Subject: Self-driving laser screed for decks and heated floors

Hello,

We lay concrete floors and run a small workshop that builds machines for our own crews and partner firms. We need a laser-guided concrete screed that drives itself over the reinforcement while an operator walks beside it. It should strike off, compact and close the surface in one pass. We would build 50 a year.

There is nowhere beside the pour for a machine to stand. It must run on loose mesh laid over heating pipes without harming either. Keep it under 550 kg, with no more than 70 kg on any wheel. The ground can differ by 150 mm from one wheel to the next.

A pass should be at least 3.5 m wide. The machine must fit 4.5 m bays and 2.5 m of headroom. The finished surface lies 50 to 150 mm above the mesh and must stay within 3 mm of the laser plane. Our receivers clamp on 40 mm poles and run on 12 V.

In work it drags about 100 kg of concrete, roughly 1 kN. Edges do catch on bars, in the middle or at an end. The edge that sets the level must survive 2 kN, and anything meeting the concrete ahead of it 1 kN. Between pours it should travel at 15 m/min or more.

It works outdoors, in rain and cement slurry, six hours a day and far from any socket. Refuelling or recharging breaks are fine if they are short. One red button must stop everything, and nothing may drop when it does.

For transport it must split into two loads that a crane can sling, without draining any fluid.

Regards,
Workshop manager

# The design

**What the mesh allows**

1. **The machine drives on the mesh.** A boom reaching in from the edge has nowhere to stand. Swinging a 200 kg head 6 m out would also need 1.2 t·m of counterweight, too much for a 550 kg machine.

2. **Ten wheels: four drive, six under the head.** Without the drive wheels' ballast, the centre of mass lies about 1,115 mm behind the drive axle on a 1,650 mm wheelbase, so the head wheels carry 68 %. At 550 kg, four head wheels would take 93 kg each; six take 62 kg. Two drive wheels would take 89 kg each; four take 45 kg, and at most 55 kg with 10 kg of ballast in each.

3. **Each wheel has its own hydraulic leg.** A rigid axle would leave wheels hanging over hollows. On each side the drive legs' cylinders are hosed in parallel, and so are the head legs', so each group shares its load. A head wheel at 62 kg needs 608 N × 412 mm / 98 mm = 2.6 kN. On a 32 mm bore that is 32 bar, of 130 available.

4. **Head wheels are 560 mm aluminium discs, 10 mm thick with rounded edges.** They run ahead of the blade and leave narrow tracks for it to close. The drive wheels have 550 mm tyres for grip.

**Striking off, compacting and closing in one pass**

5. **Four tools stand in a row.** A tall board knocks down heaps, the blade cuts to grade, a vibrating bar compacts and a hinged float closes the surface. The board is a 220 × 25 mm extrusion with four cells. With 1 kN at its end, 1,445 mm outside its shelf, it sees 1.445 kN·m / 11,850 mm³ = 122 MPa, below the 170 MPa yield of 6063-T6.

6. **Each end of the blade follows its own receiver.** One height control in the middle could not correct a crossfall. Four 32/25 cylinders carry the blade, each inner one teed to its outer one. At 100 bar a pair lifts 2 × 313 mm² × 10 MPa = 6.3 kN, against roughly 0.7 kN of weight. Slotted lugs let the blade tilt.

7. **Slide pads take the drag off the piston rods.** Two posts carry them, 1,320 mm apart, behind the 80 mm blade beam. Under an even drag the rods keep only the tipping moment. A 2 kN snag in the middle gives 0.66 kN·m and about 40 MPa at the bolt holes, where welded 6061 yields at about 115 MPa. Past the beam's ends a 5 mm stay stiffens each blade wing.

8. **The vibrating bar hangs on four rubber mounts.** They keep most of its 50 Hz shaking out of the blade. Steel stirrups catch on their hangers if the rubber fails.

**Pulling, steering and lifting**

9. **One 200 cm³ orbital motor turns each drive wheel.** Rated torque gives 300 N·m / 0.275 m = 1.1 kN per wheel. Grip is the limit: at 420 kg the drive wheels would carry 1.3 kN, so at a friction of 0.6 they would pull only 0.8 kN. A 10 kg steel ring in each wheel brings them to 1.3 + 0.4 = 1.7 kN and a pull of 1.0 kN, and loads neither the legs nor the head wheels.

10. **The whole drive axle steers on a slewing ring, ±15°.** Scrubbing four standing tyres takes 0.26 kN × 3.57 m (the sum of their radii) = 0.9 kN·m. The cylinder gives 6.3 kN × 0.159 m = 1.0 kN·m on its shortest lever, at 105 bar.

11. **The head rolls freely by ±5° and is pitched by two 50/25 cylinders.** With the centre of mass behind the drive axle, lifting the head clear would tip the machine. It therefore rises on its own legs.

**Power without a socket**

12. **A petrol engine drives one gear pump.** Six hours at an average 2 kW would need 12 kWh, or some 80 kg of battery cells; the engine weighs 29 kg. The pump's 21.5 l/min at 130 bar is 4.7 kW, about 5.5 kW at the shaft, and the engine gives 6.3 kW.

13. **Stopping holds every cylinder.** The red button cuts the valve supply, the cooler's fan and the ignition. Pilot-operated check valves hold the cylinders, and the controlled relief valve opens without current. A separate 140 bar relief on the pump protects it if a hose is uncoupled.

14. **A 12 V, 45 Ah battery feeds starter, valves, controller and receivers.** Fuses separate the circuits.

**Materials and processes at 50 a year**

15. **Most pieces are laser-cut, folded or sawn, then welded.** This needs no moulds and suits a small workshop.
   - The head is mainly 6061. Its beam weighs 15 kg; steel would weigh 45 kg and, as the beam lies behind the head wheels, add 6 kg to each of them.
   - Frame, cage and ballast rings are mainly S235; the leg arms are S355, with pivots reamed after welding.
   - Blade and console are stainless steel against slurry.
   - Extrusion dies are kept for three sections: the saddles (700 a year), the tall board and the drive rims.
   - Valve manifolds are milled from 6061 bar. Pins are turned.

**Bought parts**
- Engine, pump, motors, cylinders, valves, cooler and filter
- Slewing ring, bearings, bushes, tyres and rubber mounts
- Vibrator set, battery, controller, receivers and sensors

**Hoses and leads**
- Hoses to the head arch over the central arm, with slack for roll and lift.
- Ten flat-face couplers part them at one plate.
- Mast leads are tied to the poles and have their own plugs.

**Assembly**
1. Weld the frame, arms and beams; ream the pivots and press in the bushes.
2. Build the ten legs on the bench, with the ballast rings screwed into the drive wheels.
3. Screw the slewing ring on the cross tube and clamp the four drive legs on from the front. Fit prop, yoke, valves and cooler to the frame, then lower it on the ring.
4. Fit tank, console, engine and battery, then pin on the central arm.
5. Build the head: grade units, legs, masts, the blade beam with bar and float, then blade and board.
6. Plug the head's stub into the arm, push in its pin, and pin on the lift cylinders.
7. Connect hoses, fill, bleed, test the stop and zero the receivers.

**Service and transport**
- Before removing the head, swing down the prop, let the power unit down on it with the drive legs, and lower the head until it stands on the blade and its wheels.
- Part the couplers and the sensor lead, then draw two pins. Raise the lift cylinders' rods to shackle the third sling to the stub's eye.
- Each leg comes off its tube once its hoses and two bolts are undone; for a head leg, take off the tall board and its shelf first.

**Check against the brief**

| Target | Verdict |
|---|---|
| Pass 3.5 m; bay 4.5 m | Met: 3.90 m blade, 4.05 m overall |
| Headroom 2.5 m | Met on level ground: 2.11 m at full grade stroke, about 2.3 m with the legs also at their ends |
| 550 kg | To be weighed: 460 kg budget, with 40 kg of ballast; finished weight may reach 520 kg, and the wheel brakes and any further ballast will add to it, with 30 kg left for both |
| 70 kg per wheel | Missed when a wheel hangs, as the others on its side then carry 71 kg at the head or 87 kg at the drive; otherwise to be tested: an estimated 47 kg level and 58 kg on a fully lowered leg, but 67 kg if the machine weighs 520 kg |
| 150 mm between wheels | Met: 185 mm at the head, 200 mm at the drive |
| Surface 50 to 150 mm above mesh | Met: 25 to 175 mm |
| 3 mm from laser plane | To be tested |
| 1 kN drag | Missed on slippery mesh: at 460 kg the drive wheels pull about 1.0 kN, which leaves nothing for rolling the head wheels over the bars. Heaps must be raked down first. The drive wheels need 1 kN / 0.6 = 1.7 kN on them for the drag alone, which they have only with their 40 kg of ballast; without it they would pull 0.8 kN. At 520 kg the drive wheels carry 1.9 kN and pull 1.1 kN, and steering takes 1.9 kN × 0.6 / 4 × 3.57 m = 1.0 kN·m; the cylinder gives 1.2 kN·m at 130 bar |
| Snags | To be tested: the board holds by calculation, and so does the blade beam for a snag in the middle. For one at the blade's end, the slide pad alone would leave 2 kN × 1.29 m / 19,400 mm³ = 133 MPa in the beam, too much beside its welds. The outer piston rods must share that load, and their bending must be worked out before release, or the pads set further apart. The stay at the blade's end is estimated at 115 MPa; the pieces that carry them are not all worked out |
| 15 m/min | Met: 9.3 l/min / (4 × 0.2 l) × 1.73 m = 20 m/min |
| Six hours, no socket | Met with refuelling; consumption to be tested |
| Mesh and pipes unharmed; compaction and finish | To be tested |
| Rain and slurry | Sealed bearings and an IP67 display fitted; to be tested |
| Stop, nothing drops | Missed on a ramp for the wheels, which can creep without brakes; the rest is provided for, to be tested. The button has a second break contact in the feed of the cooler's fan, which would otherwise run on until the key is turned off |
| Two loads, nothing drained | To be tested: both have lifting eyes. The two on the head's beam stand in one line and would let it tip, so a third is welded on the stub, just behind the arm's mouth. A trial lift must set its sling's length, and show how the power unit hangs with its ballast |
| Receivers | Met: 40 mm poles, 12 V |
| 50 a year | Met by the chosen processes |

**Trade-offs I accept**
- The wheel valves leak slightly, so the machine must be chocked on a ramp. The wheel motors need spring-applied brakes that oil pressure releases, from a line that the stop empties, as the shut wheel valves trap oil in the motors' own lines; the brakes' weight counts as ballast.
- A leg at the end of its stroke stops sharing load. With one head wheel hanging, the other two on its side carry 47 × 3 / 2 = 71 kg each. With one drive wheel hanging, the other on its side carries 420 kg × 32 % / 2 + 20 kg of ballast = 87 kg. Both are over the limit. This stays open: the legs need stroke sensors that halt the machine first, which aren't in the model yet.
- For the thinnest cover the head must be lowered on its legs, or the tall board stands 75 mm above the blade.
- The grade check valves have cross reliefs that stop an inner cylinder from bending the blade. They must not be swapped with the plain ones.
- The pin that holds the lift cylinders in the yoke is 25 mm thick. At 20 mm it would be near yield in bending at 105 bar and might exceed it if they stall at 130 bar; 25 mm is (25/20)³ = 1.95 times as strong, so 130 bar brings it to 130 / 105 / 1.95 = 63 % of yield. The pin at their rods stays at 20 mm, as its supports are 24.5 mm from the cylinders' axes instead of 34.5 mm. It comes to 130 / 105 × 24.5 / 34.5 = 88 %, and needs a test before full pressure is allowed. Both sums are for pulling; pushing at 130 bar gives 1,963 / 1,473 = 1.33 times the force, and brings the pins to 84 % and 117 %. So the pin at the rods must be made thicker, with its eyes and horns, or the pushing pressure limited, before release.

**Creeping wheels**

The model below still lacks the brakes. Their torque, their room beside the wheel motors and the valve for their release line must be worked out, and they must be drawn in before it is released for building; a pull test must then show how much more ballast the head wheels' rolling calls for.

design.py (build123d, millimetres) builds the pieces and their assembly, and ends with product, the parts list, where each made piece names the folder of its shop programs. Its other words: bodies: what moves as one, the first standing still; joins: how the copies of a body hold; joints: a tree, each at 0 in the pose drawn; stops: copies that meet at the end of a range; loops: pins that close a linkage; rolls: how it runs on the floor; cables: drawn only; order: each copy with the way it comes from, and how far; show: about six seconds of the product at work; along: threaded on before the wire is fixed; yearly: how many are made in a year; spec: the ratings, loads, sizes and flows of such a product; drives: what moves each axis; tools: tool points with their payload. Part 1 of 5:

FILE: design.py
"""Laser-guided concrete screed on ten hydraulic legs.

X is travel: the drive axle is at x = 0 and the head trails toward -x. Y runs along the head, left side at -y.
"""
import math
from collections import defaultdict

from build123d import *


# ---- Cross tube and head beam
TUBE, TUBE_R = 100, 8
AXLE_X, AXLE_Z, AXLE_LENGTH, AXLE_WALL = -495, 420, 2550, 4
BEAM_X, BEAM_Z, BEAM_LENGTH, BEAM_WALL = -2110, 515, 3820, 4
END_HOLE, END_HOLE_IN = 18, 45  # pin holes for extension tubes
AXLE_EYE_Y, BEAM_EYE_Y, EYE_T = 935, 845, 10
AXLE_EYE_T, EYE_PAD = 15, (92, 90, 10)  # the pad reaches out to both side walls of the cross tube

# ---- Leg, the same for all ten wheels; places are (x, z) from the middle of the tube
SADDLE_T, SADDLE_FLANGE, SADDLE_R, SADDLE_W, SADDLE_BACK, SADDLE_PLAY = 5, 6, 7, 100, 75, 0.5
SADDLE_OUT, SADDLE_TOP = TUBE / 2 + SADDLE_T, TUBE / 2 + SADDLE_PLAY + SADDLE_FLANGE
SPACER_D, SPACER_WALL, SPACER_L = 18, 3.5, TUBE - 0.7
SADDLE_BOLT_X, SADDLE_BOLT_Y = -(TUBE + SPACER_D) / 2, 28
DOWEL, DOWEL_SEAT, DOWEL_HOLE = (10, 12), 9.97, 11.5  # sets each saddle's place along its tube, and is too free to take load
CHEEK_T, CHEEK_GAP, CHEEK_LOBE, CHEEK_WRAP, CHEEK_SCREW = 8, 68, 26, 10, (88, 28)
LEG_PIVOT, LEG_TOP = (48, -100), (141, 147)
ROD_PIN = (97, 56)  # from the pivot
LEG_RANGE, LEG_STROKE = 13, 26
ARM_T, ARM_GAP, ARM_LOBE = 6, 45, 27
ARM_OUT = ARM_GAP / 2 + ARM_T
BOSS_D, BOSS_L = 35, 64
BRIDGE, DRIVE_BRIDGE, HEAD_BRIDGE = (30, 3), (122, -4), (166, 78)
PIN_D, BIG_PIN_D, PIN_PLAY, END_PLAY = 16, 20, 0.07, 0.5
BUSH_WALL, BUSH_L, BUSH_FLANGE = 2, 20, 1.5
WELD_PLAY, BEARING_GRIP, BUSH_GRIP = 0.3, 0.02, 0.045  # bearing seats are N7, journals m5
LEG_CYLINDER_L = math.dist(LEG_TOP, (LEG_PIVOT[0] + ROD_PIN[0], LEG_PIVOT[1] + ROD_PIN[1]))
LEG_PORT = (-32, 13, -18)  # hose nipples, from the cylinder's top pin

# ---- Drive wheels; s runs from the wheel's middle plane toward its motor
TYRE_D, TYRE_W, TYRE_RIB, TREAD_BLOCKS = 550, 60, 492, 44
RIM_D, RIM_GAP, RIM_T, RIM_LIP, RIM_LEDGE, RIM_WELL = 433.3, 40, 3, 12, 8, 10  # drop-centre rim 1.60 x 17
VALVE_HOLE, VALVE_ANGLE = 11.3, 90  # for a TR412 tyre valve
DRIVE_YS, DRIVE_HANDS, DRIVE_TURNS = (-1065, -355, 355, 1065), (1, -1, 1, -1), (35, 3, 38, 5)
DRIVE_OFFSET = 25  # leg from wheel
DRIVE_LEG_YS = [y + hand * DRIVE_OFFSET for y, hand in zip(DRIVE_YS, DRIVE_HANDS)]
DRIVE_AXLE = (-AXLE_X - LEG_PIVOT[0], TYRE_D / 2 - AXLE_Z - LEG_PIVOT[1])
DRIVE_SLOPE = math.degrees(math.atan2(DRIVE_AXLE[1], DRIVE_AXLE[0]))
DRIVE_TUBE, DRIVE_TUBE_FROM, DRIVE_TUBE_L = (50, 40, 2.5), 52, 340
DISC_T, DISC_S, DISC_PCD, DISC_SINK, WHEEL_BOLTS = 8, -22, 84, 18, 6
WHEEL_WEIGHT, WEIGHT_PCD = (280, 114, 25), 240  # outside, bore and thickness of the ballast ring: 10 kg
MOTOR_PLATE_T, MOTOR_S = 8, DRIVE_OFFSET + ARM_OUT
MOTOR_PILOT, MOTOR_PILOT_L, MOTOR_BOLTS, MOTOR_FLANGE_T = 82.55, 6.35, 106.4, 14  # SAE A flange
MOTOR_SHAFT, SHAFT_END, SHAFT_SHOULDER, SHAFT_TAP, KEY_W, KEY_TOP = 25, 55, (28.5, 12), 18, 8, 15.8  # DIN 6885 key
HUB_D, HUB_FLANGE, HUB_POCKET, HUB_WASHER = 50, (104, 10), 36, (34, 5)
HUB_SEAT, HUB_END = MOTOR_S - SHAFT_END - 1, MOTOR_S - SHAFT_SHOULDER[1]
MOTOR_PORT = (-66, 18, 58)

# ---- Head wheels
HEAD_WHEEL_D, HEAD_WHEEL_T, HEAD_RIM, SPOKE_W, HEAD_WHEEL_X, HEAD_WHEEL_EDGE = 560, 10, 42, 46, -1650, 3
HEAD_YS, HEAD_TURNS = (-1555, -1125, -435, 435, 1125, 1555), (16, 9, 20, 40, 28, 50)
HEAD_AXLE = (HEAD_WHEEL_X - BEAM_X - LEG_PIVOT[0], HEAD_WHEEL_D / 2 - BEAM_Z - LEG_PIVOT[1])
STRUT, STRUT_WALL, STRUT_L, STRUT_END, STRUT_SLOPE = 40, 2, 370, 32, -40
HEAD_BEARING, HEAD_HUB_D, HEAD_HUB_HALF, HEAD_PCD = (20, 47, 14), 60, 21, 80  # 6204
SLEEVE_D, SLEEVE_END = 30, 73

# ---- Frame and cage, in the machine's coordinates
DECK_Z, DECK_T, DECK_FRONT, DECK_BACK, DECK_HALF, SHELF_HALF = 600, 3, -965, 0, 290, 310
NOSE_X, NOSE_HALF, NOSE_RIB_Y = (-185, -105), 175, 160  # the deck narrows where the inner tyres swing in and rise
DECK_UNDER = DECK_Z - DECK_T
CAGE_Y, CAGE_D, CAGE_WALL, PLATE_T = 265, 35, 2, 4
FRAME_IN = CAGE_Y - PLATE_T / 2
CAGE_FOOT, CAGE_TOP, CAGE_KNEE, CAGE_TIP, CAGE_HEEL = (-614, DECK_Z), (-457, 1182), (-22, 1182), (116, 1092), (-600, 622)
TAB_OUT, TAB_T, TAB_REACH = CAGE_Y - CAGE_D / 2, 4, 42
TAB_TOP_X, TAB_ALONG, STRIP_END = -241, (200, 290), 28
EYE_AT, EYE_R = (-522, 1126), 38
BULKHEAD_T, BULKHEAD_XS, BULKHEAD_LOW = 5, (-962.5, -762.5), 467
TURNTABLE_D, TURNTABLE_T, RING_D, RING_H, RING_STEP, RING_PCDS, RING_BOLTS = 170, 15, (100, 160, 220), 35, 5, (130, 195), 6
RING_Z = AXLE_Z + TUBE / 2 + TURNTABLE_T
BELLY_Z, BELLY_T, BELLY_X = RING_Z + RING_H + RING_STEP, 8, (-125, 165)
STEER_RANGE, PEG_D, STEER_PEG_Y, STEER_PEG_L = 15, 35, 240, 160
STEER_PEG_X = (TUBE / 2 + PEG_D / 2 + STEER_PEG_Y * math.sin(math.radians(STEER_RANGE))) / math.cos(math.radians(STEER_RANGE))
STEER_X, STEER_YS, STEER_STROKE, STEER_LOBE, STEER_FORK = 180, (195, -120), 52, 22, (16, 36)  # the cylinder's pins, from the ring's middle
STEER_Z, STEER_L = RING_Z - TURNTABLE_T / 2, STEER_YS[0] - STEER_YS[1]
STEER_LUG = (STEER_PEG_X, STEER_PEG_Y), (STEER_X, STEER_YS[0])
HOSE_HOLE, HOSE_HOLE_AT = 46, (-308, 232)
BEACON_X, BEACON_OUT, BEACON_PAD_T = -352, 38, 6
HOOP_D, HOOP_R, HOOP_LEG, HOOP_AT = 6, 27, 85, (-952, 149)
PROP_X, PROP_PIVOT, PROP_L, PROP_FOOT, PROP_RANGE = -895, (215, 450), 430, (60, 6), 90  # its pivot is (y, z)
LOCK_D, LOCK_HOLE, LOCK_R, LOCK_L = 10, 10.5, 55, 65  # the pin that holds the prop up or down

# ---- Roll yoke, central arm and lift
ROLL_D, ROLL_SEAT, ROLL_BOSS_D, ROLL_BUSH_L, ROLL_FLANGE, ROLL_RANGE = 50, 56, 70, 35, 3, 5
ROLL_FRONT, ROLL_BACK, ROLL_PEG_R, ROLL_PEG_D, ROLL_TAP, ROLL_PLAY = -970, -755, 145, 25, (31, 37), 1.2
YOKE_T, YOKE_CHEEK_T, YOKE_GAP, YOKE_Z = 20, 8, 122, (450, 650)
ROLL_FIT, ROLL_GRIP, ROLL_HEAD = 52, 0.04, (68, 10)  # the shaft's seat in the yoke plate, and its head behind the plate
YOKE_X = ROLL_FRONT - ROLL_FLANGE - ROLL_PLAY / 2 - YOKE_T
ROLL_BOSS_L, ROLL_BORE, ROLL_SEAT_L, ROLL_PEG_L = ROLL_BACK - ROLL_FRONT, 54, ROLL_BUSH_L + 2, math.ceil(ROLL_BACK - YOKE_X)
LIFT_PIVOT, LIFT_ANCHOR, LIFT_HORN, LIFT_RANGE, LIFT_STROKE, LIFT_Y = (-1050, 495), (-1030, 615), (-1790, 615), 8, 20, 30.5
LIFT_BOSS_D, LIFT_BOSS_L, ANCHOR_PIN_D = 40, 118, 25
SPINE, SPINE_WALL, SPINE_X, COLLAR, COLLAR_L, COLLAR_WALL = 110, 4, (-1540, -1010), 120, 70, 4
COLLAR_PLAY = (COLLAR - SPINE) / 2 - COLLAR_WALL
STUB_END, STUB_EYE_X, HITCH_X, HORN_T, WEB_T = -1150, -1625, -1505, 10, 6
STUB_NOSE = (40, 14)  # length and drop of the ramps that lead the stub into the arm
QUICK_X, QUICK_PITCH, QUICK_ZS, QUICK_THREAD, QUICK_ENDS = -1990, 45, (710, 665), (16, 1.5), (-32, 88)  # ISO 16028 hose couplers
QUICK_AT = [(k * QUICK_PITCH, z) for k in range(-2, 3) for z in QUICK_ZS]

# ---- Tall board
BOARD_X, BOARD_Z, BOARD_H, BOARD_T, BOARD_WALL, BOARD_LENGTH = -1235, 125, 220, 25, 2.5, 3930
BOARD_CELLS, BOARD_WEB = 4, 2.5
CAP_T, VENT_D, PROFILE_R = 3, 4, 1
SHELF_T, BOARD_SHELF, BOARD_FOOT = 8, (520, 240, 185), (235, -1470, -1285)
BOARD_BOLT_X, BOARD_BOLT_YS, SHELF_HOLES = -1310, (-210, -105, 0, 105, 210), ((-1320, 300), (-1300, 385), (-1285, 440))
BOARD_LUG_Y, BOARD_LUG, BOARD_STEP, BOARD_STEPS, BOARD_LUG_HOLE = 340, 45, 25, 3, (-25, -32)  # the board can be set three steps higher
STRUT_WEB, STRUT_WEBS, STRUT_WEB_SLOPE = (200, 5), ((-1560, 444), (-1655, 425)), -18
STRUT_SCREW = (-1599, 428)  # the struts are welded to the stub, and this screw carries nothing

# ---- Grade units, masts and receivers
GRADE_X, GRADE_Y, SUPPORT_Y, GRADE_RANGE, GRADE_STROKE = -2030, 1675, 545, 75, 80
GRADE_UNITS = {"grade left": -GRADE_Y, "support left": -SUPPORT_Y, "support right": SUPPORT_Y, "grade right": GRADE_Y}
GRADE_SHELF_Z, GRADE_RIB_Y, GRADE_BOLT_Y, GRADE_FLANGE_T = 470, 46, 31, 15
GRADE_PORT, GRADE_NOSE = (-30, 13, 205), (35, 35)
SHOE_T, SHOE_H, SHOE_TOP, SHOE_END, BLADE_PIN_Z, STUD_D, STUD_L = 40, 80, 355, 20, 295, 20, 26
SHOE_TAP = (STUD_L + 4, STUD_L + 10)
MAST_Y, MAST_D, MAST_WALL, MAST_L, PLUG_COLLAR = 1803, 35, 3, 720, 10
TOMMY_D, TOMMY_DOWN = 8, 25
POLE_D, POLE_WALL, POLE_Z, POLE_TOP = 40, 2, 870, 1950
MAST_COLLAR_D, MAST_COLLAR_H = 55, 25
GUIDE_T, GUIDE_W, GUIDE_SEAT, GUIDE_BUSH_L, GUIDE_BOLT_X = 12, 90, 42, 24, (-28, 28)
RECEIVER, RECEIVER_Z, RECEIVER_X, CLAMP_H = (50, 156, 264), 1772, -48, 80
MAST_TIES, CAGE_TIES, POST_TIES, RAIL_TIES, TIE_W, LEAD_D = (1080, 1250, 1450), (650, 750), (280, 455), (-410, -90), 4.8, 6
LEAD_X, CAGE_LEAD = (-(tube + LEAD_D) / 2 - 0.5 for tube in (POLE_D, CAGE_D))
CLIP_X, CLIP_YS, CLIP_Z = -2135, (1320, 800), 7
COUPLER_X, COUPLER = -2095, ((1765, 650), (1680, 710))  # its two ends, (y, z)

# ---- Blade, vibrating bar and float; all three have their undersides at grade
GRADE_Z = 100
BLADE_X, BLADE_T, BLADE_H, BLADE_FOLD, WING_L, WING_ANGLE, WING_DROP = -1990, 3, 272, 1760, 195, 10, 36
SCALLOP, BLADE_BOLT_YS = (190, 90, 62), (60, 470, 880, 1290, 1700)
WING_FLANGE, WING_FLANGE_FROM, WING_FLANGE_R = 28, 55, 4
STAY_T, STAY_Z, STAY_DEPTH, STAY_END, STAY_YS = 5, 124, 50, 14, (1230, 1650)  # it starts inside the last bolt but one
CARRIER, CARRIER_WALL, CARRIER_Z, CARRIER_LENGTH = 80, 2.5, 180, 3480
CRUSH_D, CRUSH_WALL = 16, 3
CARRIER_X, CARRIER_TOP = BLADE_X - CARRIER / 2, CARRIER_Z + CARRIER / 2
LUG_T, LUG_GAP, LUG_SLOT = 8, 41.5, 5
DRAG_Y, DRAG_Z, DRAG_POST, DRAG_ACCESS, DRAG_PLATE, DRAG_PAD, DRAG_PLAY = 660, 210, (60, 4), 22, (60, 12), (40, 10, 20), 0.2
DRAG_X = BLADE_X - CARRIER - DRAG_PLATE[1] - DRAG_PLAY - DRAG_PAD[1]
BAR, BAR_WALL, BAR_X, BAR_LENGTH = 80, 2, -2218, 4044
BAR_Z = GRADE_Z + 1  # its weight presses the rubber down to grade
PAD_T, MOUNT_H, MOUNT_CAP = 10, 30, 2
MOUNTS = {"Engine": (40, 10, 25), "Bar": (30, 8, 23)}  # rubber bobbins: diameter, thread, stud length
HANGER_Y, HANGER_T, HANGER_MOUNTS = 1400, 12, ((-100, 50), (100, 50))  # from the bar's middle line, and outward from the float arm
STIRRUP_T, STIRRUP_R, STIRRUP_Y, STIRRUP_W, STIRRUP_PLAY = 4, 7.5, 76, 74, 8
STIRRUP_FOOT, STIRRUP_SCREWS = 130, ((-20, 110), (20, 110))
FLOAT_X, FLOAT_T, FLOAT_H, FLOAT_WALL, FLOAT_LENGTH, FLOAT_RANGE = -3005, 25, 100, 2, 3724, 10
FLOAT_ARM, FLOAT_ARM_WALL, FLOAT_PIVOT, BUFFER_X, BUFFER_H = 40, 3, (-2025, 267), -2175, 15
FLOAT_STOP_D, FLOAT_STOP_ARM, FLOAT_LUG_T, FLOAT_LUG_GAP, THRUST_T = 12, 45, 6, 45, 2
VIBRATOR_Y, VIBRATOR_FEET, VIBRATOR_FOOT_T = 900, (28, 50), 11  # an eccentric near each node of the bar's first bending mode
VIBRATOR_SEAT, VIBRATOR_PAD_L, VIBRATOR_PAD_TIP = 150, 450, 16

# ---- Power pack
CRANK, CRANK_HEIGHT, ENGINE_FOOT_T = (-640, -10, 763), 133, 12
ENGINE_FEET = [(-95 + a * 51.5, b * 98) for a in (-1, 1) for b in (-1, 1)]  # 103 x 196 engine pattern
BELL_L, BELL_PCD, PUMP_HOLES = 95, 127, (26.2, 35.95)  # SAE J609 flange B; group 1 pump flange
BATTERY, BATTERY_AT, STRAP_T, STRAP_BOLT, BATTERY_BOLT_L = (238, 129, 203), (-817, -236), 4, 131, 230  # JIS B24 case
MANIFOLD, MANIFOLD_AT, STATIONS, STATION_PITCH = (180, 60, 80), (-330, 112), 5, 36
CAVITY = ((17.5, 19), (15.5, 33.3), (14, 47.6), (12.5, 66))  # size 08 four-way cartridge, 3/4-16 UNF
CAVITY_SEATS = ((15.875, 32.8), (14.2875, 47.1), (12.7, 57))  # 5/8, 9/16 and 1/2 inch, reamed for its seals
CAVITY_MOUTH, CAVITY_LEAD = (20.6, 2.5, 15), 20  # SAE J1926 seat for the head's O-ring, and the angle that leads each seal in
SPOT, CAVITY_SPOT, PORT_SPOT = 1, 30, 22  # spot faces: depth and diameters; ISO 1179 at the ports
CAVITY_THREAD, CAVITY_TAP, PORT_THREAD, PORT_TAP, PORT_CORE = (19.05, 1.5875), 12.5, (13.157, 1.337), 13, 11.8  # G1/4 ports
WORK_REACH, SIDE_HOLE, GALLERY_REACH, GALLERY_YS, MANIFOLD_TAP = 16, (6, 26), 90.5, (16, 0), (15, 19)
SIDE_DEPTHS = [SPOT + depth - SIDE_HOLE[0] / 2 - 0.7 for diameter, depth in CAVITY[:3]]  # each side hole ends above the next lead-in
WORK_DEPTHS, GALLERY_DEPTHS, MANIFOLD_BOLTS = SIDE_DEPTHS[::2], (SIDE_DEPTHS[1], 66), [(a * 54, b * 19) for a in (-1, 1) for b in (-1, 1)]
PLUG_THREAD, PLUG_SPOT, PLUG_TAP = (8, 1), 14, (11, 14)  # ISO 9974 ports M8 x 1 that close the pressure cross holes
PORT_VALVE, OUTLET_ZS, OUTLET_L = (32, 33), (84, 15, 148, 118), 20  # the valves on a station's two ports; their outlets leave room for G1/4 nuts and a spanner
CROSS_RELIEF_CAP, CROSS_RELIEF_X = (12, 5), 8  # the sealed caps of a grade check valve's two reliefs
STATION_VALVES = ("Check valve", "Grade check valve", "Check valve", "Check valve", "Flow divider")  # from the head's end
COOLER_X, COOLER, COOLER_FEET, SHROUD_SCREWS = -102, (65, 340, 295), (18, 140), (148, (115, 257))
LINE_VALVE_AT, LINE_VALVE_BOLT = (-192, 230), 22  # the bypass valve on the left
FLOW_VALVE_X = -300

# ---- Side panels and oil tank
PANEL_T, PANEL_OUT = 3, TAB_OUT - TAB_T
PANEL_IN = PANEL_OUT - PANEL_T
PANEL = [(-578, 658, 6), (-34, 1015, 6), (-36, 1158, 6), (-444, 1158, 6)]
TANK, TANK_T = [(-440, 1140), (-495, 925), (-205, 925), (-265, 1140)], 2.5
GAUGE_AT, GAUGE_PITCH, GROMMET_AT = (-415, 1080), 76, (-512, 836)
FILLER_AT, FILTER_AT, TANK_FLANGE, SUCTION_AT = (-372, -120), (-385, 110), 44, (-462, 165)
SUCTION_THREAD, SUCTION_BOSS, SUCTION_L = (27, 2), (48, 20), 38  # ISO 9974 port M27 x 2

# ---- Console and lid
CONSOLE = [(-150, 975), (90, 907), (170, 1050), (-60, 1185), (-156, 1312), (-225, 1192)]
CONSOLE_HALF, SHEET_T, SHEET_R, LIP = 220, 1.5, 2, 32
CONSOLE_IN, CONSOLE_MOUNTS = CONSOLE_HALF - SHEET_T, ((-132, 1131), (-112, 1009))
COVER_SCREW_IN, COVER_SCREW_YS, GASKET_T, GASKET_FITTED = 19, (-180, 0, 180), 2, 1.6
SWITCH_HOLE, SELECTORS = 22.3, [(u, y) for u in (-45, 35) for y in (-165, -105, 105, 165)]
JOYSTICK_AT, KEY_AT, STOP_AT, SOCKETS = (-10, 0), (35, 150), (35, -170), [(u, y) for u in (-65, -25) for y in (-185, 185)]
INLET_AT, FUSES = (15, -185), {"Valve fuse": (55, -185), "Fan fuse": (55, 185), "Control fuse": (15, 185)}
DISPLAY, DISPLAY_SCREWS, DISPLAY_RIM, DISPLAY_EAR = (96, 170), (46, 101), (116, 220), 3.5
PCB, PCB_T, PCB_HOLES, PCB_YS, STANDOFF_H, PLUG_H = (150, 130), 1.6, (70, 60), (-80, 80), 10, 10
VALVE_PLUGS, POWER_PLUG, BUS_PLUG = [(22 * k - 34, 57) for k in range(STATIONS)], (-65, -12), (-20, -55)  # on the board
LID_HINGE, LID_IN, LID_RANGE, CONSOLE_SCREW = (-154, 1285), 222, 200, (-146, 1256)
LID_SHOULDER, LID_SEAT = 8, CONSOLE_HALF - 0.6  # the pivot's shoulder seats on the shank of its clinch nut
LID = [(-641, 1305), (-503, 1284), (-464, 1232), (-219.9, 1203)]
LID_DEPTH, LID_NOSE_HALF, LID_FOLD_IN = 80, 95, 8
LID_SCREWS, WASHER = ((-219, 1258), (-245, 1220)), (12, 6.4, 1.6)  # the hinge ear behind them is one piece with the side
FLAP_Y, FLAP_T, FLAP_SCREWS = -150, 4, ((122, 915), (148, 925))

CLEAR = {3: 3.4, 6: 6.6, 8: 9, 10: 11, 12: 13.5, 16: 17.5}
PITCH = {6: 1, 8: 1.25, 10: 1.5, 12: 1.75, 16: 2, 20: 2.5}
FLATS = {6: 10, 8: 13, 10: 16, 12: 18, 16: 24}
CLINCH_HOLE = 8.7

X, Y, Z = Vector(1, 0, 0), Vector(0, 1, 0), Vector(0, 0, 1)
STAND = (Align.CENTER, Align.CENTER, Align.MIN)
SIDES = (-1, 1)


# ---- Sketch helpers
def polar(radius, angle, about=(0, 0)):
    return about[0] + radius * math.cos(math.radians(angle)), about[1] + radius * math.sin(math.radians(angle))


def heading(a, b):
    return math.degrees(math.atan2(b[1] - a[1], b[0] - a[0]))


def toward(a, b, distance, aside=0):
    """The point so far from a toward b, and so far to the left of that line."""
    return polar(aside, heading(a, b) + 90, polar(distance, heading(a, b), a))


def ring_of(count, diameter, start=0):
    return [polar(diameter / 2, start + 360 * k / count) for k in range(count)]


def corners(x, y):
    return [(a * x, b * y) for a in SIDES for b in SIDES]


def wrap(circles):
    """The outline that runs anticlockwise round circles (x, y, r): r is 0 at a corner and negative in a hollow."""
    ways = [heading(a, b) + math.degrees(math.asin((a[2] - b[2]) / math.dist(a[:2], b[:2]))) - 90 for a, b in zip(circles, circles[1:] + circles[:1])]
    edges = []
    for k, circle in enumerate(circles):
        after, r = circles[(k + 1) % len(circles)], circle[2]
        if r:
            sweep = (ways[k] - ways[k - 1]) % 360 - 360 * (r < 0)
            edges.append(Edge.make_three_point_arc(*(polar(r, ways[k - 1] + sweep * f, circle) for f in (0, 0.5, 1))))
        edges.append(Edge.make_line(polar(r, ways[k], circle), polar(after[2], ways[k], after)))
    return Face(Wire(edges))


def contour(points):
    """The outline through corners (x, y) or (x, y, radius)."""
    if sum(a[0] * b[1] - b[0] * a[1] for a, b in zip(points, points[1:] + points[:1])) < 0:
        points = points[::-1]
    circles = []
    for before, point, after in zip(points[-1:] + points, points, points[1:] + points[:1]):
        turn = (heading(point, after) - heading(before, point) + 180) % 360 - 180
        r = math.copysign(point[2], turn) if len(point) > 2 else 0
        circles.append((*polar(r / math.cos(math.radians(turn / 2)), heading(before, point) + turn / 2 + 90, point), r))
    return wrap(circles)


def folded(path, thickness, radius):
    """The section of a folded sheet: one face follows the path, the metal lies to its left."""
    right, left = [path[0]], [toward(path[0], path[1], 0, thickness)]
    for before, point, after in zip(path, path[1:], path[2:]):
        turn = (heading(point, after) - heading(before, point) + 180) % 360 - 180
        right.append((*point, radius + thickness * (turn > 0)))
        left.append((*polar(thickness / math.cos(math.radians(turn / 2)), heading(before, point) + turn / 2 + 90, point), radius + thickness * (turn < 0)))
    return contour(right + [path[-1], toward(path[-1], path[-2], 0, -thickness)] + left[::-1])


def half_section(points):
    """A turned piece's profile from (diameter, z)."""
    return Plane.XZ * contour([(p[0] / 2, *p[1:]) for p in points])


def hollow(width, height, wall, radius):
    """The section of a box tube."""
    box = lambda less: contour([(a * (width / 2 - less), b * (height / 2 - less), *([radius - less] if radius > less else [])) for a, b in ((-1, -1), (1, -1), (1, 1), (-1, 1))])
    return Face(box(0).outer_wire(), [box(wall).outer_wire()])


def holes(diameter, *places):
    with Locations(*places):
        Circle(diameter / 2, mode=Mode.SUBTRACT)


def rod(diameter, start, way, length, mode=Mode.ADD):
    add(Solid.make_cylinder(diameter / 2, length, Plane(start, z_dir=way)), mode=mode)


def drill(diameter, start, way, depth, point=False):
    """A hole from start along way; a blind one ends in the drill's point."""
    rod(diameter, start, way, depth, Mode.SUBTRACT)
    if point:
        add(Solid.make_cone(diameter / 2, 0, 0.3 * diameter, Plane(Vector(start) + way * depth, z_dir=way)), mode=Mode.SUBTRACT)


def tap(size, pitch, start, way, depth, drilled):
    """A blind thread with its core hole."""
    drill(round(size - pitch + 0.01, 1), start, way, drilled, point=True)
    drill(size, start, way, depth)


def block(xs, ys, zs, radius=0, along=None, mode=Mode.ADD):
    """A box between two limits on each axis, with all its edges rounded, or those along one axis."""
    box = Solid.make_box(xs[1] - xs[0], ys[1] - ys[0], zs[1] - zs[0], Plane((xs[0], ys[0], zs[0])))
    add(box.fillet(radius, box.edges().filter_by(along) if along else box.edges()) if radius else box, mode=mode)


def panel_plane(a, b):
    """The outer face of the console between two corners: x runs from a to b, z points out."""
    return Plane(((a[0] + b[0]) / 2, 0, (a[1] + b[1]) / 2), x_dir=(b[0] - a[0], 0, b[1] - a[1]), z_dir=(b[1] - a[1], 0, a[0] - b[0]))


def on_panel(plane, u, y, out=0):
    return plane.origin + plane.x_dir * u + Y * y + plane.z_dir * out


FLOOR_FACE, END_FACE, DESK_FACE, SCREEN_FACE = (panel_plane(a, b) for a, b in zip(CONSOLE[:4], CONSOLE[1:5]))
BACK_FACE = panel_plane(CONSOLE[5], CONSOLE[0])
FLOOR_HALF = math.dist(*CONSOLE[:2]) / 2
COVER, COVER_OUT = (2 * FLOOR_HALF - 8, 2 * CONSOLE_HALF), GASKET_FITTED + SHEET_T
COVER_SCREWS = [(a * (FLOOR_HALF - COVER_SCREW_IN), y) for a in SIDES for y in COVER_SCREW_YS]
TABS = [((TAB_TOP_X, CAGE_TOP[1]), -90)] + [(toward(CAGE_HEEL, CAGE_TIP, s), heading(CAGE_HEEL, CAGE_TIP) + 90) for s in TAB_ALONG]
TAB_HOLES = [polar(TAB_REACH, angle, root) for root, angle in TABS]
LID_FOLD = toward(LID[1], LID[0], LID_FOLD_IN)
LID_NOSE_L = math.dist(LID[0], LID[1]) - 2 * LID_FOLD_IN
NOSE_FACE = Plane((LID_FOLD[0], 0, LID_FOLD[1]), x_dir=(LID[0][0] - LID[1][0], 0, LID[0][1] - LID[1][1]), z_dir=(LID[0][1] - LID[1][1], 0, LID[1][0] - LID[0][0]))
STATION_XS = [(k - (STATIONS - 1) / 2) * STATION_PITCH for k in range(STATIONS)]
FLOAT_STOP = polar((FLOAT_ARM + FLOAT_STOP_D) / 2, 90 - FLOAT_RANGE, polar(FLOAT_STOP_ARM, 180 - FLOAT_RANGE))
TANK_SEAM = toward(TANK[2], TANK[3], 30)
STRUT_TOP = polar(STRUT_END - STRUT_L, STRUT_SLOPE, HEAD_AXLE)
CAGE_MEMBERS = {  # the tube's two ends, and the headings of the planes that cut them
    "post": (CAGE_FOOT, CAGE_TOP, 0, heading(CAGE_FOOT, CAGE_TOP) / 2 + 90),
    "rail": (CAGE_TOP, CAGE_KNEE, heading(CAGE_FOOT, CAGE_TOP) / 2 + 90, heading(CAGE_KNEE, CAGE_TIP) / 2 + 90),
    "nose": (CAGE_KNEE, CAGE_TIP, heading(CAGE_KNEE, CAGE_TIP) / 2 + 90, (heading(CAGE_KNEE, CAGE_TIP) + heading(CAGE_HEEL, CAGE_TIP)) / 2),
}
HEEL_OFF = math.dist(CAGE_FOOT, CAGE_HEEL) * math.sin(math.radians(heading(CAGE_FOOT, CAGE_HEEL) - heading(CAGE_FOOT, CAGE_TOP)))
HEEL_ANGLE, HEEL_EAR = heading(CAGE_FOOT, CAGE_TOP) - heading(CAGE_HEEL, CAGE_TIP), 6  # the fishmouth's ears end so far from the post's axis
HEEL_CUT = (HEEL_EAR + HEEL_OFF) / math.sin(math.radians(HEEL_ANGLE))
HEEL_POST, HEEL_WAY = Vector(-HEEL_EAR / math.sin(math.radians(HEEL_ANGLE)), 0), Vector(polar(1, HEEL_ANGLE))  # the post's axis, seen from the diagonal
CAGE_MEMBERS["diagonal"] = (toward(CAGE_HEEL, CAGE_TIP, HEEL_CUT), CAGE_TIP, heading(CAGE_FOOT, CAGE_TOP), CAGE_MEMBERS["nose"][3])


def cage_cuts(member):
    """A cage tube's length and the mitre at each end."""
    a, b, *planes = CAGE_MEMBERS[member]
    return math.dist(a, b), *((heading(a, b) - plane) % 180 - 90 for plane in planes)


# ---- Legs
def saddle_section():
    """The lower flange, which the wheel's load presses on, lies flat on the tube; all the play is under the upper one."""
    lead = (6, 2)
    half = lambda inside: [(SADDLE_OUT, SADDLE_TOP, SADDLE_R + SADDLE_T), (-SADDLE_BACK, SADDLE_TOP, 1), (-SADDLE_BACK, inside + lead[1], 1), (lead[0] - SADDLE_BACK, inside), (TUBE / 2, inside, SADDLE_R)]
    return half(TUBE / 2 + SADDLE_PLAY) + [(x, -z, *r) for x, z, *r in half(TUBE / 2)[::-1]]


def make_saddle():
    """A U that slides on its tube from the front; two bolts behind the tube draw its flanges down on it, and then on their spacers."""
    with BuildPart() as part:
        extrude(Plane.XZ * contour(saddle_section()), SADDLE_W / 2, both=True)
        for side in SIDES:
            drill(CLEAR[10], (SADDLE_BOLT_X, side * SADDLE_BOLT_Y, SADDLE_TOP), -Z, 2 * SADDLE_TOP)
        drill(DOWEL_SEAT, (SADDLE_OUT, 0, 0), -X, SADDLE_T)
    return part.part


def make_saddle_spacer():
    """It is shorter than the tube is high, so that the flanges pinch the tube with 5 kN before it takes the rest of the bolt's pull.
    It also bears on the tube's back, which closes the saddle to a square socket."""
    return pipe(SPACER_D, SPACER_WALL, SPACER_L)


def make_leg_cheek():
    """It ends short on the saddle's flanges, so that they can close on the tube."""
    bend, notch = SADDLE_R + SADDLE_T, SADDLE_TOP + WELD_PLAY
    with BuildPart() as part:
        with BuildSketch():
            add(wrap([(CHEEK_WRAP, -notch, 0), (CHEEK_WRAP + 5, -66, 5), (*LEG_PIVOT, CHEEK_LOBE), (*LEG_TOP, CHEEK_LOBE), (15, 115, -40), (CHEEK_WRAP + 5, 66, 5), (CHEEK_WRAP, notch, 0),
                      (SADDLE_OUT - bend, notch - bend, -bend), (SADDLE_OUT - bend, bend - notch, -bend)]))
            holes(PIN_D, LEG_PIVOT, LEG_TOP)
            holes(6, CHEEK_SCREW)
        extrude(amount=CHEEK_T / 2, both=True)
    return part.part


PINS = {  # shank, grip, thread, head across flats
    "pivot": (PIN_D, CHEEK_GAP + 2 * CHEEK_T, 12, 22),
    "rod": (PIN_D, ARM_GAP + 2 * ARM_T, 12, 22),
    "blade": (PIN_D, LUG_GAP + 2 * LUG_T + END_PLAY, 12, 22),
    "steer": (PIN_D, STEER_FORK[1], 12, 22),
    "lift": (BIG_PIN_D, YOKE_GAP + 2 * YOKE_CHEEK_T, 16, 25),
    "anchor": (ANCHOR_PIN_D, YOKE_GAP + 2 * YOKE_CHEEK_T, 16, 32),
    "hitch": (BIG_PIN_D, TUBE + 2 * HORN_T, 16, 25),
    "axle": (BIG_PIN_D, HEAD_HUB_HALF + SLEEVE_END, 16, 25),
}
PIN_HEAD, PIN_RELIEF, PIN_SHORT = 8, 4, 0.4


def pin_thread(kind):
    """Where a pin's shank ends, and its thread begins and ends, below its head."""
    shank, grip, thread, flats = PINS[kind]
    end = grip - {"blade": 0, "axle": 1}.get(kind, PIN_SHORT)  # the blade's lugs slide on their pins; an axle clamps its bearings
    return end, end + PIN_RELIEF, math.floor(grip) + thread + 10


def pivot_pin(kind):
    """A fitted bolt with a hexagon head; its lock nut nips the cheeks, and the shoulder keeps the joint from binding."""
    shank, grip, thread, flats = PINS[kind]
    d, (end, first, tip), root = shank - (0.03 if kind == "axle" else PIN_PLAY), pin_thread(kind), thread - 1.4 * PITCH[thread]
    with BuildPart() as part:
        with BuildSketch():
            RegularPolygon(flats / 2, 6, major_radius=False)
        extrude(amount=PIN_HEAD)
        revolve(half_section([(0, 0), (flats + 9, 0), (flats + 9, PIN_HEAD - 3), (flats - 1, PIN_HEAD), (0, PIN_HEAD)]), Axis.Z, mode=Mode.INTERSECT)
        revolve(half_section([(0, 0), (d, 0), (d, 0.6 - end), (d - 1.2, -end), (root, -end), (root, -first), (thread, -first), (thread, 1.5 - tip), (thread - 3, -tip), (0, -tip)]), Axis.Z)
    return part.part


def make_pivot_pin():
    return pivot_pin("pivot")


def make_rod_pin():
    return pivot_pin("rod")


def make_blade_pin():
    return pivot_pin("blade")


def make_steer_pin():
    return pivot_pin("steer")


def make_lift_pin():
    return pivot_pin("lift")


def make_anchor_pin():
    return pivot_pin("anchor")


def make_hitch_pin():
    return pivot_pin("hitch")


def make_wheel_axle():
    return pivot_pin("axle")


def sleeve(outside, bore, low, high, edge=0.5):
    """A turned sleeve with its four edges chamfered."""
    with BuildPart() as part:
        revolve(half_section([(bore + 2 * edge, low), (outside - 2 * edge, low), (outside, low + edge), (outside, high - edge),
                              (outside - 2 * edge, high), (bore + 2 * edge, high), (bore, high - edge), (bore, low + edge)]), Axis.Z)
    return part.part


def make_arm_boss():
    return sleeve(BOSS_D, PIN_D + 2 * BUSH_WALL, -BOSS_L / 2, BOSS_L / 2)


def make_arm_bridge():
    """Makes an arm's two cheeks share the wheel's side load."""
    return pipe(*BRIDGE, ARM_GAP)


def make_drive_arm_cheek():
    with BuildPart() as part:
        with BuildSketch():
            add(wrap([(0, 0, ARM_LOBE), (138, -36, 10), (143, 8, 10), (*ROD_PIN, 21)]))
            holes(BOSS_D + WELD_PLAY, (0, 0))
            holes(PIN_D, ROD_PIN)
        extrude(amount=ARM_T / 2, both=True)
    return part.part


def make_drive_arm_tube():
    depth, width, wall = DRIVE_TUBE
    with BuildPart() as part:
        extrude(Plane.YZ * hollow(depth, width, wall, 2 * wall), DRIVE_TUBE_L)
    return part.part


def make_motor_plate():
    with BuildPart() as part:
        with BuildSketch():
            add(wrap([(0, 0, 68), (-140, 24, 8), (-140, -24, 8)]))
            holes(MOTOR_PILOT, (0, 0))
            holes(CLEAR[12], *ring_of(2, MOTOR_BOLTS, 90))
        extrude(amount=MOTOR_PLATE_T / 2, both=True)
    return part.part


def make_drive_hub():
    """Keyed on the motor's shaft, whose bearings carry the wheel; a screw in the shaft's end holds it against the shoulder."""
    (rim, thickness), flange = HUB_FLANGE, DISC_S + DISC_T
    with BuildPart() as part:
        revolve(half_section([(HUB_POCKET + 1, DISC_S), (HUB_D - 1, DISC_S), (HUB_D, DISC_S + 0.5), (HUB_D, flange), (rim - 1, flange), (rim, flange + 0.5), (rim, flange + thickness - 0.5),
                              (rim - 1, flange + thickness), (HUB_D + 6, flange + thickness), (HUB_D, flange + thickness + 3), (HUB_D, HUB_END - 1), (HUB_D - 2, HUB_END),
                              (MOTOR_SHAFT + 1, HUB_END), (MOTOR_SHAFT, HUB_END - 0.5), (MOTOR_SHAFT, HUB_SEAT + 0.5), (MOTOR_SHAFT + 1, HUB_SEAT), (HUB_POCKET, HUB_SEAT), (HUB_POCKET, DISC_S + 0.5)]), Axis.Z)
        block((0, KEY_TOP), (-KEY_W / 2, KEY_W / 2), (HUB_SEAT, HUB_END), mode=Mode.SUBTRACT)
        for x, y in ring_of(WHEEL_BOLTS, DISC_PCD, 30):
            drill(8, (x, y, flange), Z, thickness)
    return part.part


def make_hub_washer():
    return ring(HUB_WASHER[0], CLEAR[8], HUB_WASHER[1])


def make_drive_disc():
    """Six rounded three-cornered windows and a hole that reaches the valve; z = 0 is the outer face."""
    with BuildPart() as part:
        with BuildSketch():
            Circle(RIM_D / 2 - RIM_T - WELD_PLAY / 2)
            with PolarLocations(0, 6):
                add(wrap([(90, 0, 15), (146, -33, 15), (86, 0, 80), (146, 33, 15)]), mode=Mode.SUBTRACT)
            holes(24, polar(182, VALVE_ANGLE))
            holes(HUB_D + WELD_PLAY, (0, 0))
        extrude(amount=DISC_T)
        with Locations(Plane.XY.reverse()):
            with Locations(*ring_of(WHEEL_BOLTS, DISC_PCD, 30), *ring_of(WHEEL_BOLTS, WEIGHT_PCD, 30)):
                CounterSinkHole(CLEAR[8] / 2, DISC_SINK / 2, DISC_T, 90)
    return part.part


def make_wheel_weight():
    """Ballast that gives a drive wheel its grip; it lies behind the disc and leaves room to reach the valve."""
    outside, bore, thickness = WHEEL_WEIGHT
    with BuildPart() as part:
        with BuildSketch():
            Circle(outside / 2)
            holes(bore, (0, 0))
            holes(8, *ring_of(WHEEL_BOLTS, WEIGHT_PCD, 30))
        extrude(amount=thickness)
    return part.part


def rim_section():
    """(r, s), with r from the bead seats; the well between them takes one side of a bead while the other is levered over the flange."""
    half, edge = RIM_GAP / 2, RIM_GAP / 2 - RIM_LEDGE
    side = [(-RIM_WELL, edge - 4), (0, edge), (0, half), (RIM_LIP, half), (RIM_LIP, half + RIM_T), (-RIM_T, half + RIM_T), (-RIM_T, edge + 2), (-RIM_WELL - RIM_T, edge - 2)]
    return side + [(r, -s) for r, s in side[::-1]]


VALVE_SEAT, VALVE_WAY = Vector(*polar(RIM_D / 2 - RIM_WELL, VALVE_ANGLE)), Vector(*polar(-1, VALVE_ANGLE))


def make_rim():
    with BuildPart() as part:
        revolve(half_section([(RIM_D + 2 * r, s) for r, s in rim_section()]), Axis.Z)
        drill(VALVE_HOLE, VALVE_SEAT - VALVE_WAY, VALVE_WAY, RIM_T + 2)
    return part.part


def make_head_arm_cheek():
    """A gooseneck that carries the strut over the blade."""
    with BuildPart() as part:
        with BuildSketch():
            add(wrap([(0, 0, ARM_LOBE), (135, -48, -62), (*polar(100, STRUT_SLOPE, STRUT_TOP), 28), (*HEAD_BRIDGE, 40)]))
            holes(BOSS_D + WELD_PLAY, (0, 0))
            holes(PIN_D, ROD_PIN)
        extrude(amount=ARM_T / 2, both=True)
    return part.part


def make_head_arm_strut():
    with BuildPart() as part:
        extrude(Plane.YZ * hollow(STRUT, STRUT, STRUT_WALL, 2 * STRUT_WALL), STRUT_L)
        drill(SLEEVE_D - 5, (STRUT_L - STRUT_END, 0, STRUT / 2), -Z, STRUT)
    return part.part


def make_axle_sleeve():
    """Welded through the strut; its collar bears on the inner ring of the wheel's bearing."""
    body, bore = SLEEVE_D - 5.1, BIG_PIN_D
    with BuildPart() as part:
        revolve(half_section([(bore + 1, HEAD_HUB_HALF), (27, HEAD_HUB_HALF), (28, HEAD_HUB_HALF + 0.5), (28, ARM_OUT), (body, ARM_OUT), (body, SLEEVE_END - 0.5),
                              (body - 1, SLEEVE_END), (bore + 1, SLEEVE_END), (bore, SLEEVE_END - 0.5), (bore, HEAD_HUB_HALF + 0.5)]), Axis.Z)
    return part.part


def make_head_hub():
    seat, width = HEAD_BEARING[1] - BEARING_GRIP, HEAD_BEARING[2]
    half, flange, d = HEAD_HUB_HALF, HEAD_WHEEL_T / 2, HEAD_HUB_D
    with BuildPart() as part:
        revolve(half_section([(seat + 1, -half), (d - 2, -half), (d, 1 - half), (d, flange), (95, flange), (96, flange + 0.5), (96, flange + 9.5), (95, flange + 10),
                              (d, flange + 10), (d, half - 1), (d - 2, half), (seat + 1, half),
                              (seat, half - 0.5), (seat, half - width), (42, half - width), (42, width - half), (seat, width - half), (seat, 0.5 - half)]), Axis.Z)
        for x, y in ring_of(WHEEL_BOLTS, HEAD_PCD, 30):
            drill(6, (x, y, flange), Z, 10)
    return part.part


def make_head_bearing_spacer():
    half = HEAD_HUB_HALF - HEAD_BEARING[2]
    return sleeve(27, HEAD_BEARING[0] + 0.2, -half, half, 0.3)


def make_head_wheel(edge=HEAD_WHEEL_EDGE):
    """A thin disc with six spokes, which leaves a narrow track; its edges are rounded to spare the heating pipes."""
    inside, corner = HEAD_WHEEL_D / 2 - HEAD_RIM, 16
    swing = 30 - math.degrees(math.asin((SPOKE_W / 2 + corner) / (inside - corner)))
    with BuildPart() as part:
        with BuildSketch():
            Circle(HEAD_WHEEL_D / 2)
            with BuildSketch(mode=Mode.PRIVATE) as window:
                add(wrap([(SPOKE_W + 2 * corner, 0, corner), (*polar(inside - corner, -swing), corner), (*polar(inside - corner, swing), corner)]))
                add(Face(Wire([Edge.make_three_point_arc(polar(inside, -swing), (inside, 0), polar(inside, swing)),
                               *Wire.make_polygon([polar(inside, swing), (inside / 2, 0), polar(inside, -swing)], close=False).edges()])))
            with PolarLocations(0, 6):
                add(window.sketch, mode=Mode.SUBTRACT)
            holes(HEAD_HUB_D + WELD_PLAY, (0, 0))
            holes(7, *ring_of(WHEEL_BOLTS, HEAD_PCD, 30))
        extrude(amount=HEAD_WHEEL_T / 2, both=True)
        if edge:
            fillet([e for e in part.edges().filter_by(GeomType.CIRCLE) if e.radius > HEAD_WHEEL_D / 2 - 1], edge)
    return part.part


# ---- Cross tube
def end_holes(length):
    for y in (END_HOLE_IN - length / 2, length / 2 - END_HOLE_IN):
        drill(END_HOLE, (0, y, TUBE / 2), -Z, TUBE)
        drill(END_HOLE, (TUBE / 2, y, 0), -X, TUBE)


def dowel_holes(ys, wall):
    for y in ys:
        drill(DOWEL_HOLE, (TUBE / 2, y, 0), -X, wall)


def make_cross_tube():
    with BuildPart() as part:
        extrude(Plane.XZ * hollow(TUBE, TUBE, AXLE_WALL, TUBE_R), AXLE_LENGTH / 2, both=True)
        end_holes(AXLE_LENGTH)
        dowel_holes(DRIVE_LEG_YS, AXLE_WALL)
    return part.part


def make_turntable_plate():
    """Its arm is the tiller of the steering cylinder."""
    pin = (STEER_X, STEER_YS[1])
    with BuildPart() as part:
        with BuildSketch():
            add(wrap([(0, 0, TURNTABLE_D / 2), (-15, -150, 30), (*pin, STEER_LOBE), (125, -50, -45)]))
            holes(60, (0, 0))
            holes(8, *ring_of(RING_BOLTS, RING_PCDS[0]))
            holes(PIN_D + 2 * BUSH_WALL, pin)
        extrude(amount=TURNTABLE_T)
    return part.part


def make_axle_eye():
    """Stands along the cross tube, in the plane of a sling to a hook over the middle."""
    with BuildPart() as part:
        with BuildSketch():
            add(wrap([(-35, 0, 0), (35, 0, 0), (0, 48, 34)]))
            holes(38, (0, 48))
        extrude(amount=AXLE_EYE_T / 2, both=True)
    return part.part

def make_eye_pad():
    with BuildPart() as part:
        with BuildSketch():
            RectangleRounded(*EYE_PAD[:2], 8)
        extrude(amount=EYE_PAD[2])
    return part.part


# ---- Frame and cage
def deck_holes():
    """The deck's bolt holes, by screw size."""
    return {10: [(CRANK[0] + x, CRANK[1] + y) for x, y in ENGINE_FEET],
            8: [(BATTERY_AT[0] + a * STRAP_BOLT, BATTERY_AT[1]) for a in SIDES] + [(COOLER_X + x, y) for x, y in corners(*COOLER_FEET)]
            + [(MANIFOLD_AT[0] - side * x, side * (MANIFOLD_AT[1] - y)) for side in SIDES for x, y in MANIFOLD_BOLTS]
            + [(LINE_VALVE_AT[0] + x, y) for x, y in corners(LINE_VALVE_BOLT, LINE_VALVE_AT[1])] + [(FLOW_VALVE_X, a * LINE_VALVE_BOLT) for a in SIDES]}


def make_deck():
    nose = [(NOSE_X[0], DECK_HALF), (NOSE_X[1], NOSE_HALF), (DECK_BACK, NOSE_HALF)]
    with BuildPart() as part:
        with BuildSketch():
            add(contour([(DECK_FRONT, -SHELF_HALF, 15), (-675, -SHELF_HALF, 15), (-650, -DECK_HALF, 15), *[(x, -y, 15) for x, y in nose],
                         *[(x, y, 15) for x, y in nose[::-1]], (DECK_FRONT, DECK_HALF, 15)]))
            holes(RING_D[2] + 4, (AXLE_X, 0))  # reaches the slewing ring's screws
            for x, y, length, width in ((-875, 40, 110, 330), (-205, 0, 100, 120), (-520, 190, 170, 90), (-520, -190, 170, 90)):  # mud falls through
                with Locations((x, y)):
                    RectangleRounded(length, width, 25, mode=Mode.SUBTRACT)
            holes(HOSE_HOLE, HOSE_HOLE_AT)
            holes(HOOP_D + WELD_PLAY, *[(HOOP_AT[0], a * HOOP_AT[1] + b * HOOP_R) for a in SIDES for b in SIDES])
            for size, places in deck_holes().items():
                holes(CLEAR[size], *places)
        extrude(amount=DECK_T)
    return part.part


def make_frame_side():
    with BuildPart() as part:
        with BuildSketch():
            add(contour([(DECK_FRONT, DECK_UNDER), (DECK_FRONT, 465, 10), (-740, 455, 60), (-650, 515, 60), (-315, 515, 60), (NOSE_X[0], 575, 10), (NOSE_X[0], DECK_UNDER)]))
        extrude(amount=PLATE_T / 2, both=True)
    return part.part


BELLY_RIB_XS = [AXLE_X + x - a * 1.5 * PLATE_T for a, x in zip(SIDES, BELLY_X)]


def make_nose_rib():
    """Carries the deck's nose and the cooler."""
    root, tip = BELLY_RIB_XS[1] + PLATE_T / 2, DECK_BACK - 15
    with BuildPart() as part:
        with BuildSketch():
            add(contour([(root, DECK_UNDER), (root, DECK_UNDER - 55), (tip, DECK_UNDER - 18, 8), (tip, DECK_UNDER)]))
        extrude(amount=PLATE_T / 2, both=True)
    return part.part


def make_bulkhead():
    """Its origin is on the roll axis."""
    top, low = DECK_UNDER - BEAM_Z, BULKHEAD_LOW - BEAM_Z
    with BuildPart() as part:
        with BuildSketch():
            add(contour([(-FRAME_IN, top), (-FRAME_IN, low + 10), (-60, low - 12, 80), (60, low - 12, 80), (FRAME_IN, low + 10), (FRAME_IN, top)]))
            holes(ROLL_BOSS_D + WELD_PLAY, (0, 0))
            holes(ROLL_PEG_D + WELD_PLAY, (ROLL_PEG_R, 0))
            holes(50, (-210, 22), (210, 22))
        extrude(amount=BULKHEAD_T / 2, both=True)
    return part.part


def make_roll_boss():
    """One tube through both bulkheads, so that its two bushes are in line."""
    end = [(ROLL_BORE, ROLL_SEAT_L + 1), (ROLL_SEAT, ROLL_SEAT_L), (ROLL_SEAT, 1), (ROLL_SEAT + 2, 0), (ROLL_BOSS_D - 1, 0), (ROLL_BOSS_D, 0.5)]
    with BuildPart() as part:
        revolve(half_section(end + [(d, ROLL_BOSS_L - z) for d, z in end[::-1]]), Axis.Z)
    return part.part


def make_roll_peg():
    """Runs through both bulkheads, which take the moment of its stop."""
    with BuildPart() as part:
        Cylinder(ROLL_PEG_D / 2, ROLL_PEG_L, align=STAND)
    return part.part


def make_steer_peg():
    """Welded to the deck and through the belly plate."""
    with BuildPart() as part:
        Cylinder(PEG_D / 2, STEER_PEG_L, align=STAND)
    return part.part


def make_steer_lug():
    """Anchors the steering cylinder; its origin is on the right peg."""
    reach, half = math.dist(*STEER_LUG), PEG_D / 2 + 8
    with BuildPart() as part:
        with BuildSketch():
            add(wrap([(0, -half, 0), (reach, 0, STEER_LOBE), (0, half, 0)]))
            holes(PEG_D + WELD_PLAY, (0, 0))
            holes(PIN_D + 2 * BUSH_WALL, (reach, 0))
        extrude(amount=TURNTABLE_T / 2, both=True)
    return part.part


def make_belly_plate():
    with BuildPart() as part:
        with BuildSketch():
            add(contour([(BELLY_X[0], -FRAME_IN), (BELLY_X[1], -FRAME_IN), (BELLY_X[1], FRAME_IN), (BELLY_X[0], FRAME_IN)]))
            holes(RING_D[1] + 4, (0, 0))
            holes(CLEAR[8], *ring_of(RING_BOLTS, RING_PCDS[1], 30))
            holes(PEG_D + WELD_PLAY, (STEER_PEG_X, -STEER_PEG_Y), (STEER_PEG_X, STEER_PEG_Y))
            holes(80, (-30, -190), (-30, 190))
            holes(18, *[(x - AXLE_X, y) for x, y in deck_holes()[8] if BELLY_X[0] < x - AXLE_X < BELLY_X[1] - 10])  # for the driver
        extrude(amount=BELLY_T)
    return part.part


def make_belly_rib():
    """Two of them box the belly plate to the deck, and carry the axle's moment to the frame's sides."""
    with BuildPart() as part:
        with BuildSketch():
            Rectangle(2 * FRAME_IN, DECK_UNDER - BELLY_Z - BELLY_T, align=(Align.CENTER, Align.MAX))
        extrude(amount=PLATE_T / 2, both=True)
    return part.part


def make_hose_hoop():
    """A round bar bent to a U, which keeps a bundle of hoses off the engine and the battery."""
    with BuildPart() as part:
        with BuildLine(Plane.YZ) as path:
            Line((-HOOP_R, -DECK_T), (-HOOP_R, HOOP_LEG))
            ThreePointArc((-HOOP_R, HOOP_LEG), (0, HOOP_LEG + HOOP_R), (HOOP_R, HOOP_LEG))
            Line((HOOP_R, HOOP_LEG), (HOOP_R, -DECK_T))
        with BuildSketch(Plane((0, -HOOP_R, -DECK_T))):
            Circle(HOOP_D / 2)
        sweep(path=path.wire())
    return part.part


PROP_STOP = ((FLOAT_ARM + FLOAT_STOP_D) / 2, -LOCK_R)


def make_prop_lug():
    """Welded to the deck and the frame's side; its origin is on the prop's pivot."""
    side, deck, up, down = FRAME_IN - PROP_PIVOT[0], DECK_UNDER - PROP_PIVOT[1], (-LOCK_R, 0), (0, -LOCK_R)
    with BuildPart() as part:
        with BuildSketch():
            add(wrap([(side, deck, 0), (0, deck, 0), (-40, 55, -40), (*up, 15), (*down, 15), (*PROP_STOP, 15), (side, 20, 0)]))
            holes(PIN_D, (0, 0))
            holes(LOCK_HOLE, up, down)
            holes(FLOAT_STOP_D + WELD_PLAY, PROP_STOP)
        extrude(amount=FLOAT_LUG_T / 2, both=True)
    return part.part


def make_prop_stop():
    """Bridges the two lugs and stops the prop upright."""
    return make_float_stop()


def make_prop_leg():
    """Lies across under the frame, and is swung down to carry the power unit while the head is off; its origin is on its pin."""
    with BuildPart() as part:
        extrude(Plane.YZ.offset(-PROP_L) * hollow(FLOAT_ARM, FLOAT_ARM, FLOAT_ARM_WALL, PROFILE_R), PROP_L + 22)
        for diameter, x in ((PIN_D, 0), (LOCK_HOLE, -LOCK_R)):
            drill(diameter, (x, 0, FLOAT_ARM / 2), -Z, FLOAT_ARM)
    return part.part


def make_prop_foot():
    """Its hole drains the leg."""
    width, thickness = PROP_FOOT
    with BuildPart() as part:
        with BuildSketch():
            RectangleRounded(width, width, 10)
            holes(8, (0, 0))
        extrude(amount=thickness)
    return part.part


def cage_tube(member):
    """A round tube along x, mitred at both ends."""
    length, start, end = cage_cuts(member)
    lean = lambda mitre, y: y * math.tan(math.radians(mitre))
    with BuildPart() as part:
        with BuildSketch(Plane.YZ.offset(-2 * CAGE_D)):
            Circle(CAGE_D / 2)
            Circle(CAGE_D / 2 - CAGE_WALL, mode=Mode.SUBTRACT)
        extrude(amount=length + 4 * CAGE_D)
        mitred = contour([(lean(start, -CAGE_D), -CAGE_D), (length + lean(end, -CAGE_D), -CAGE_D), (length + lean(end, CAGE_D), CAGE_D), (lean(start, CAGE_D), CAGE_D)])
        extrude(mitred, CAGE_D, both=True, mode=Mode.INTERSECT)
    return part.part


def make_cage_post():
    return cage_tube("post")


def make_cage_rail():
    return cage_tube("rail")


def make_cage_nose():
    return cage_tube("nose")


def make_cage_diagonal():
    """Its heel has a fishmouth that lies on the post all round."""
    with BuildPart() as part:
        add(cage_tube("diagonal"))
        drill(CAGE_D, HEEL_POST - HEEL_WAY * CAGE_D, HEEL_WAY, 3 * CAGE_D)
    return part.part


def make_cage_gusset():
    under = lambda s: toward(CAGE_HEEL, CAGE_TIP, s, -CAGE_D / 2)
    with BuildPart() as part:
        with BuildSketch():
            add(contour([(under(25)[0], DECK_Z), (-355, DECK_Z), (-325, 725, 150), toward(CAGE_HEEL, CAGE_TIP, 440, -CAGE_D / 2 - 8), under(440), under(25)]))
            holes(7, (-398, 668), (-368, 668))
        extrude(amount=PLATE_T / 2, both=True)
    return part.part


def make_cage_eye():
    before = lambda s: toward(CAGE_TOP, CAGE_FOOT, s, -CAGE_D / 2)
    with BuildPart() as part:
        with BuildSketch():
            add(wrap([(*before(135), 0), (*before(8), 0), (EYE_AT[0] - 4, EYE_AT[1], EYE_R - 4)]))
            holes(30, (EYE_AT[0] - 4, EYE_AT[1]))
        extrude(amount=WEB_T / 2, both=True)
    return part.part


def tab(half, places):
    """x runs from the tube's axis toward the panel."""
    with BuildPart() as part:
        with BuildSketch():
            add(contour([(-12, -half), (TAB_REACH + 13, -half, 10), (TAB_REACH + 13, half, 10), (-12, half)]))
            holes(7.5, *[(TAB_REACH, y) for y in places])
        extrude(amount=TAB_T / 2, both=True)
    return part.part


def make_panel_tab():
    return tab(16, [0])


def make_panel_strip():
    half = (TAB_ALONG[1] - TAB_ALONG[0]) / 2
    return tab(half + STRIP_END, [-half, half])


def make_beacon_pad():
    with BuildPart() as part:
        with BuildSketch():
            add(contour([(-30, -14, 6), (30, -14, 6), (30, BEACON_OUT + 30, 25), (-30, BEACON_OUT + 30, 25)]))
            holes(CLEAR[10], (0, BEACON_OUT))
        extrude(amount=BEACON_PAD_T)
    return part.part


def make_battery_tray():
    """A frame on the deck that locates the battery."""
    length, width, height = BATTERY
    with BuildPart() as part:
        with BuildSketch():
            RectangleRounded(length + 14, width + 14, 9)
            RectangleRounded(length - 3, width - 3, 3, mode=Mode.SUBTRACT)
        extrude(amount=PLATE_T)
    return part.part
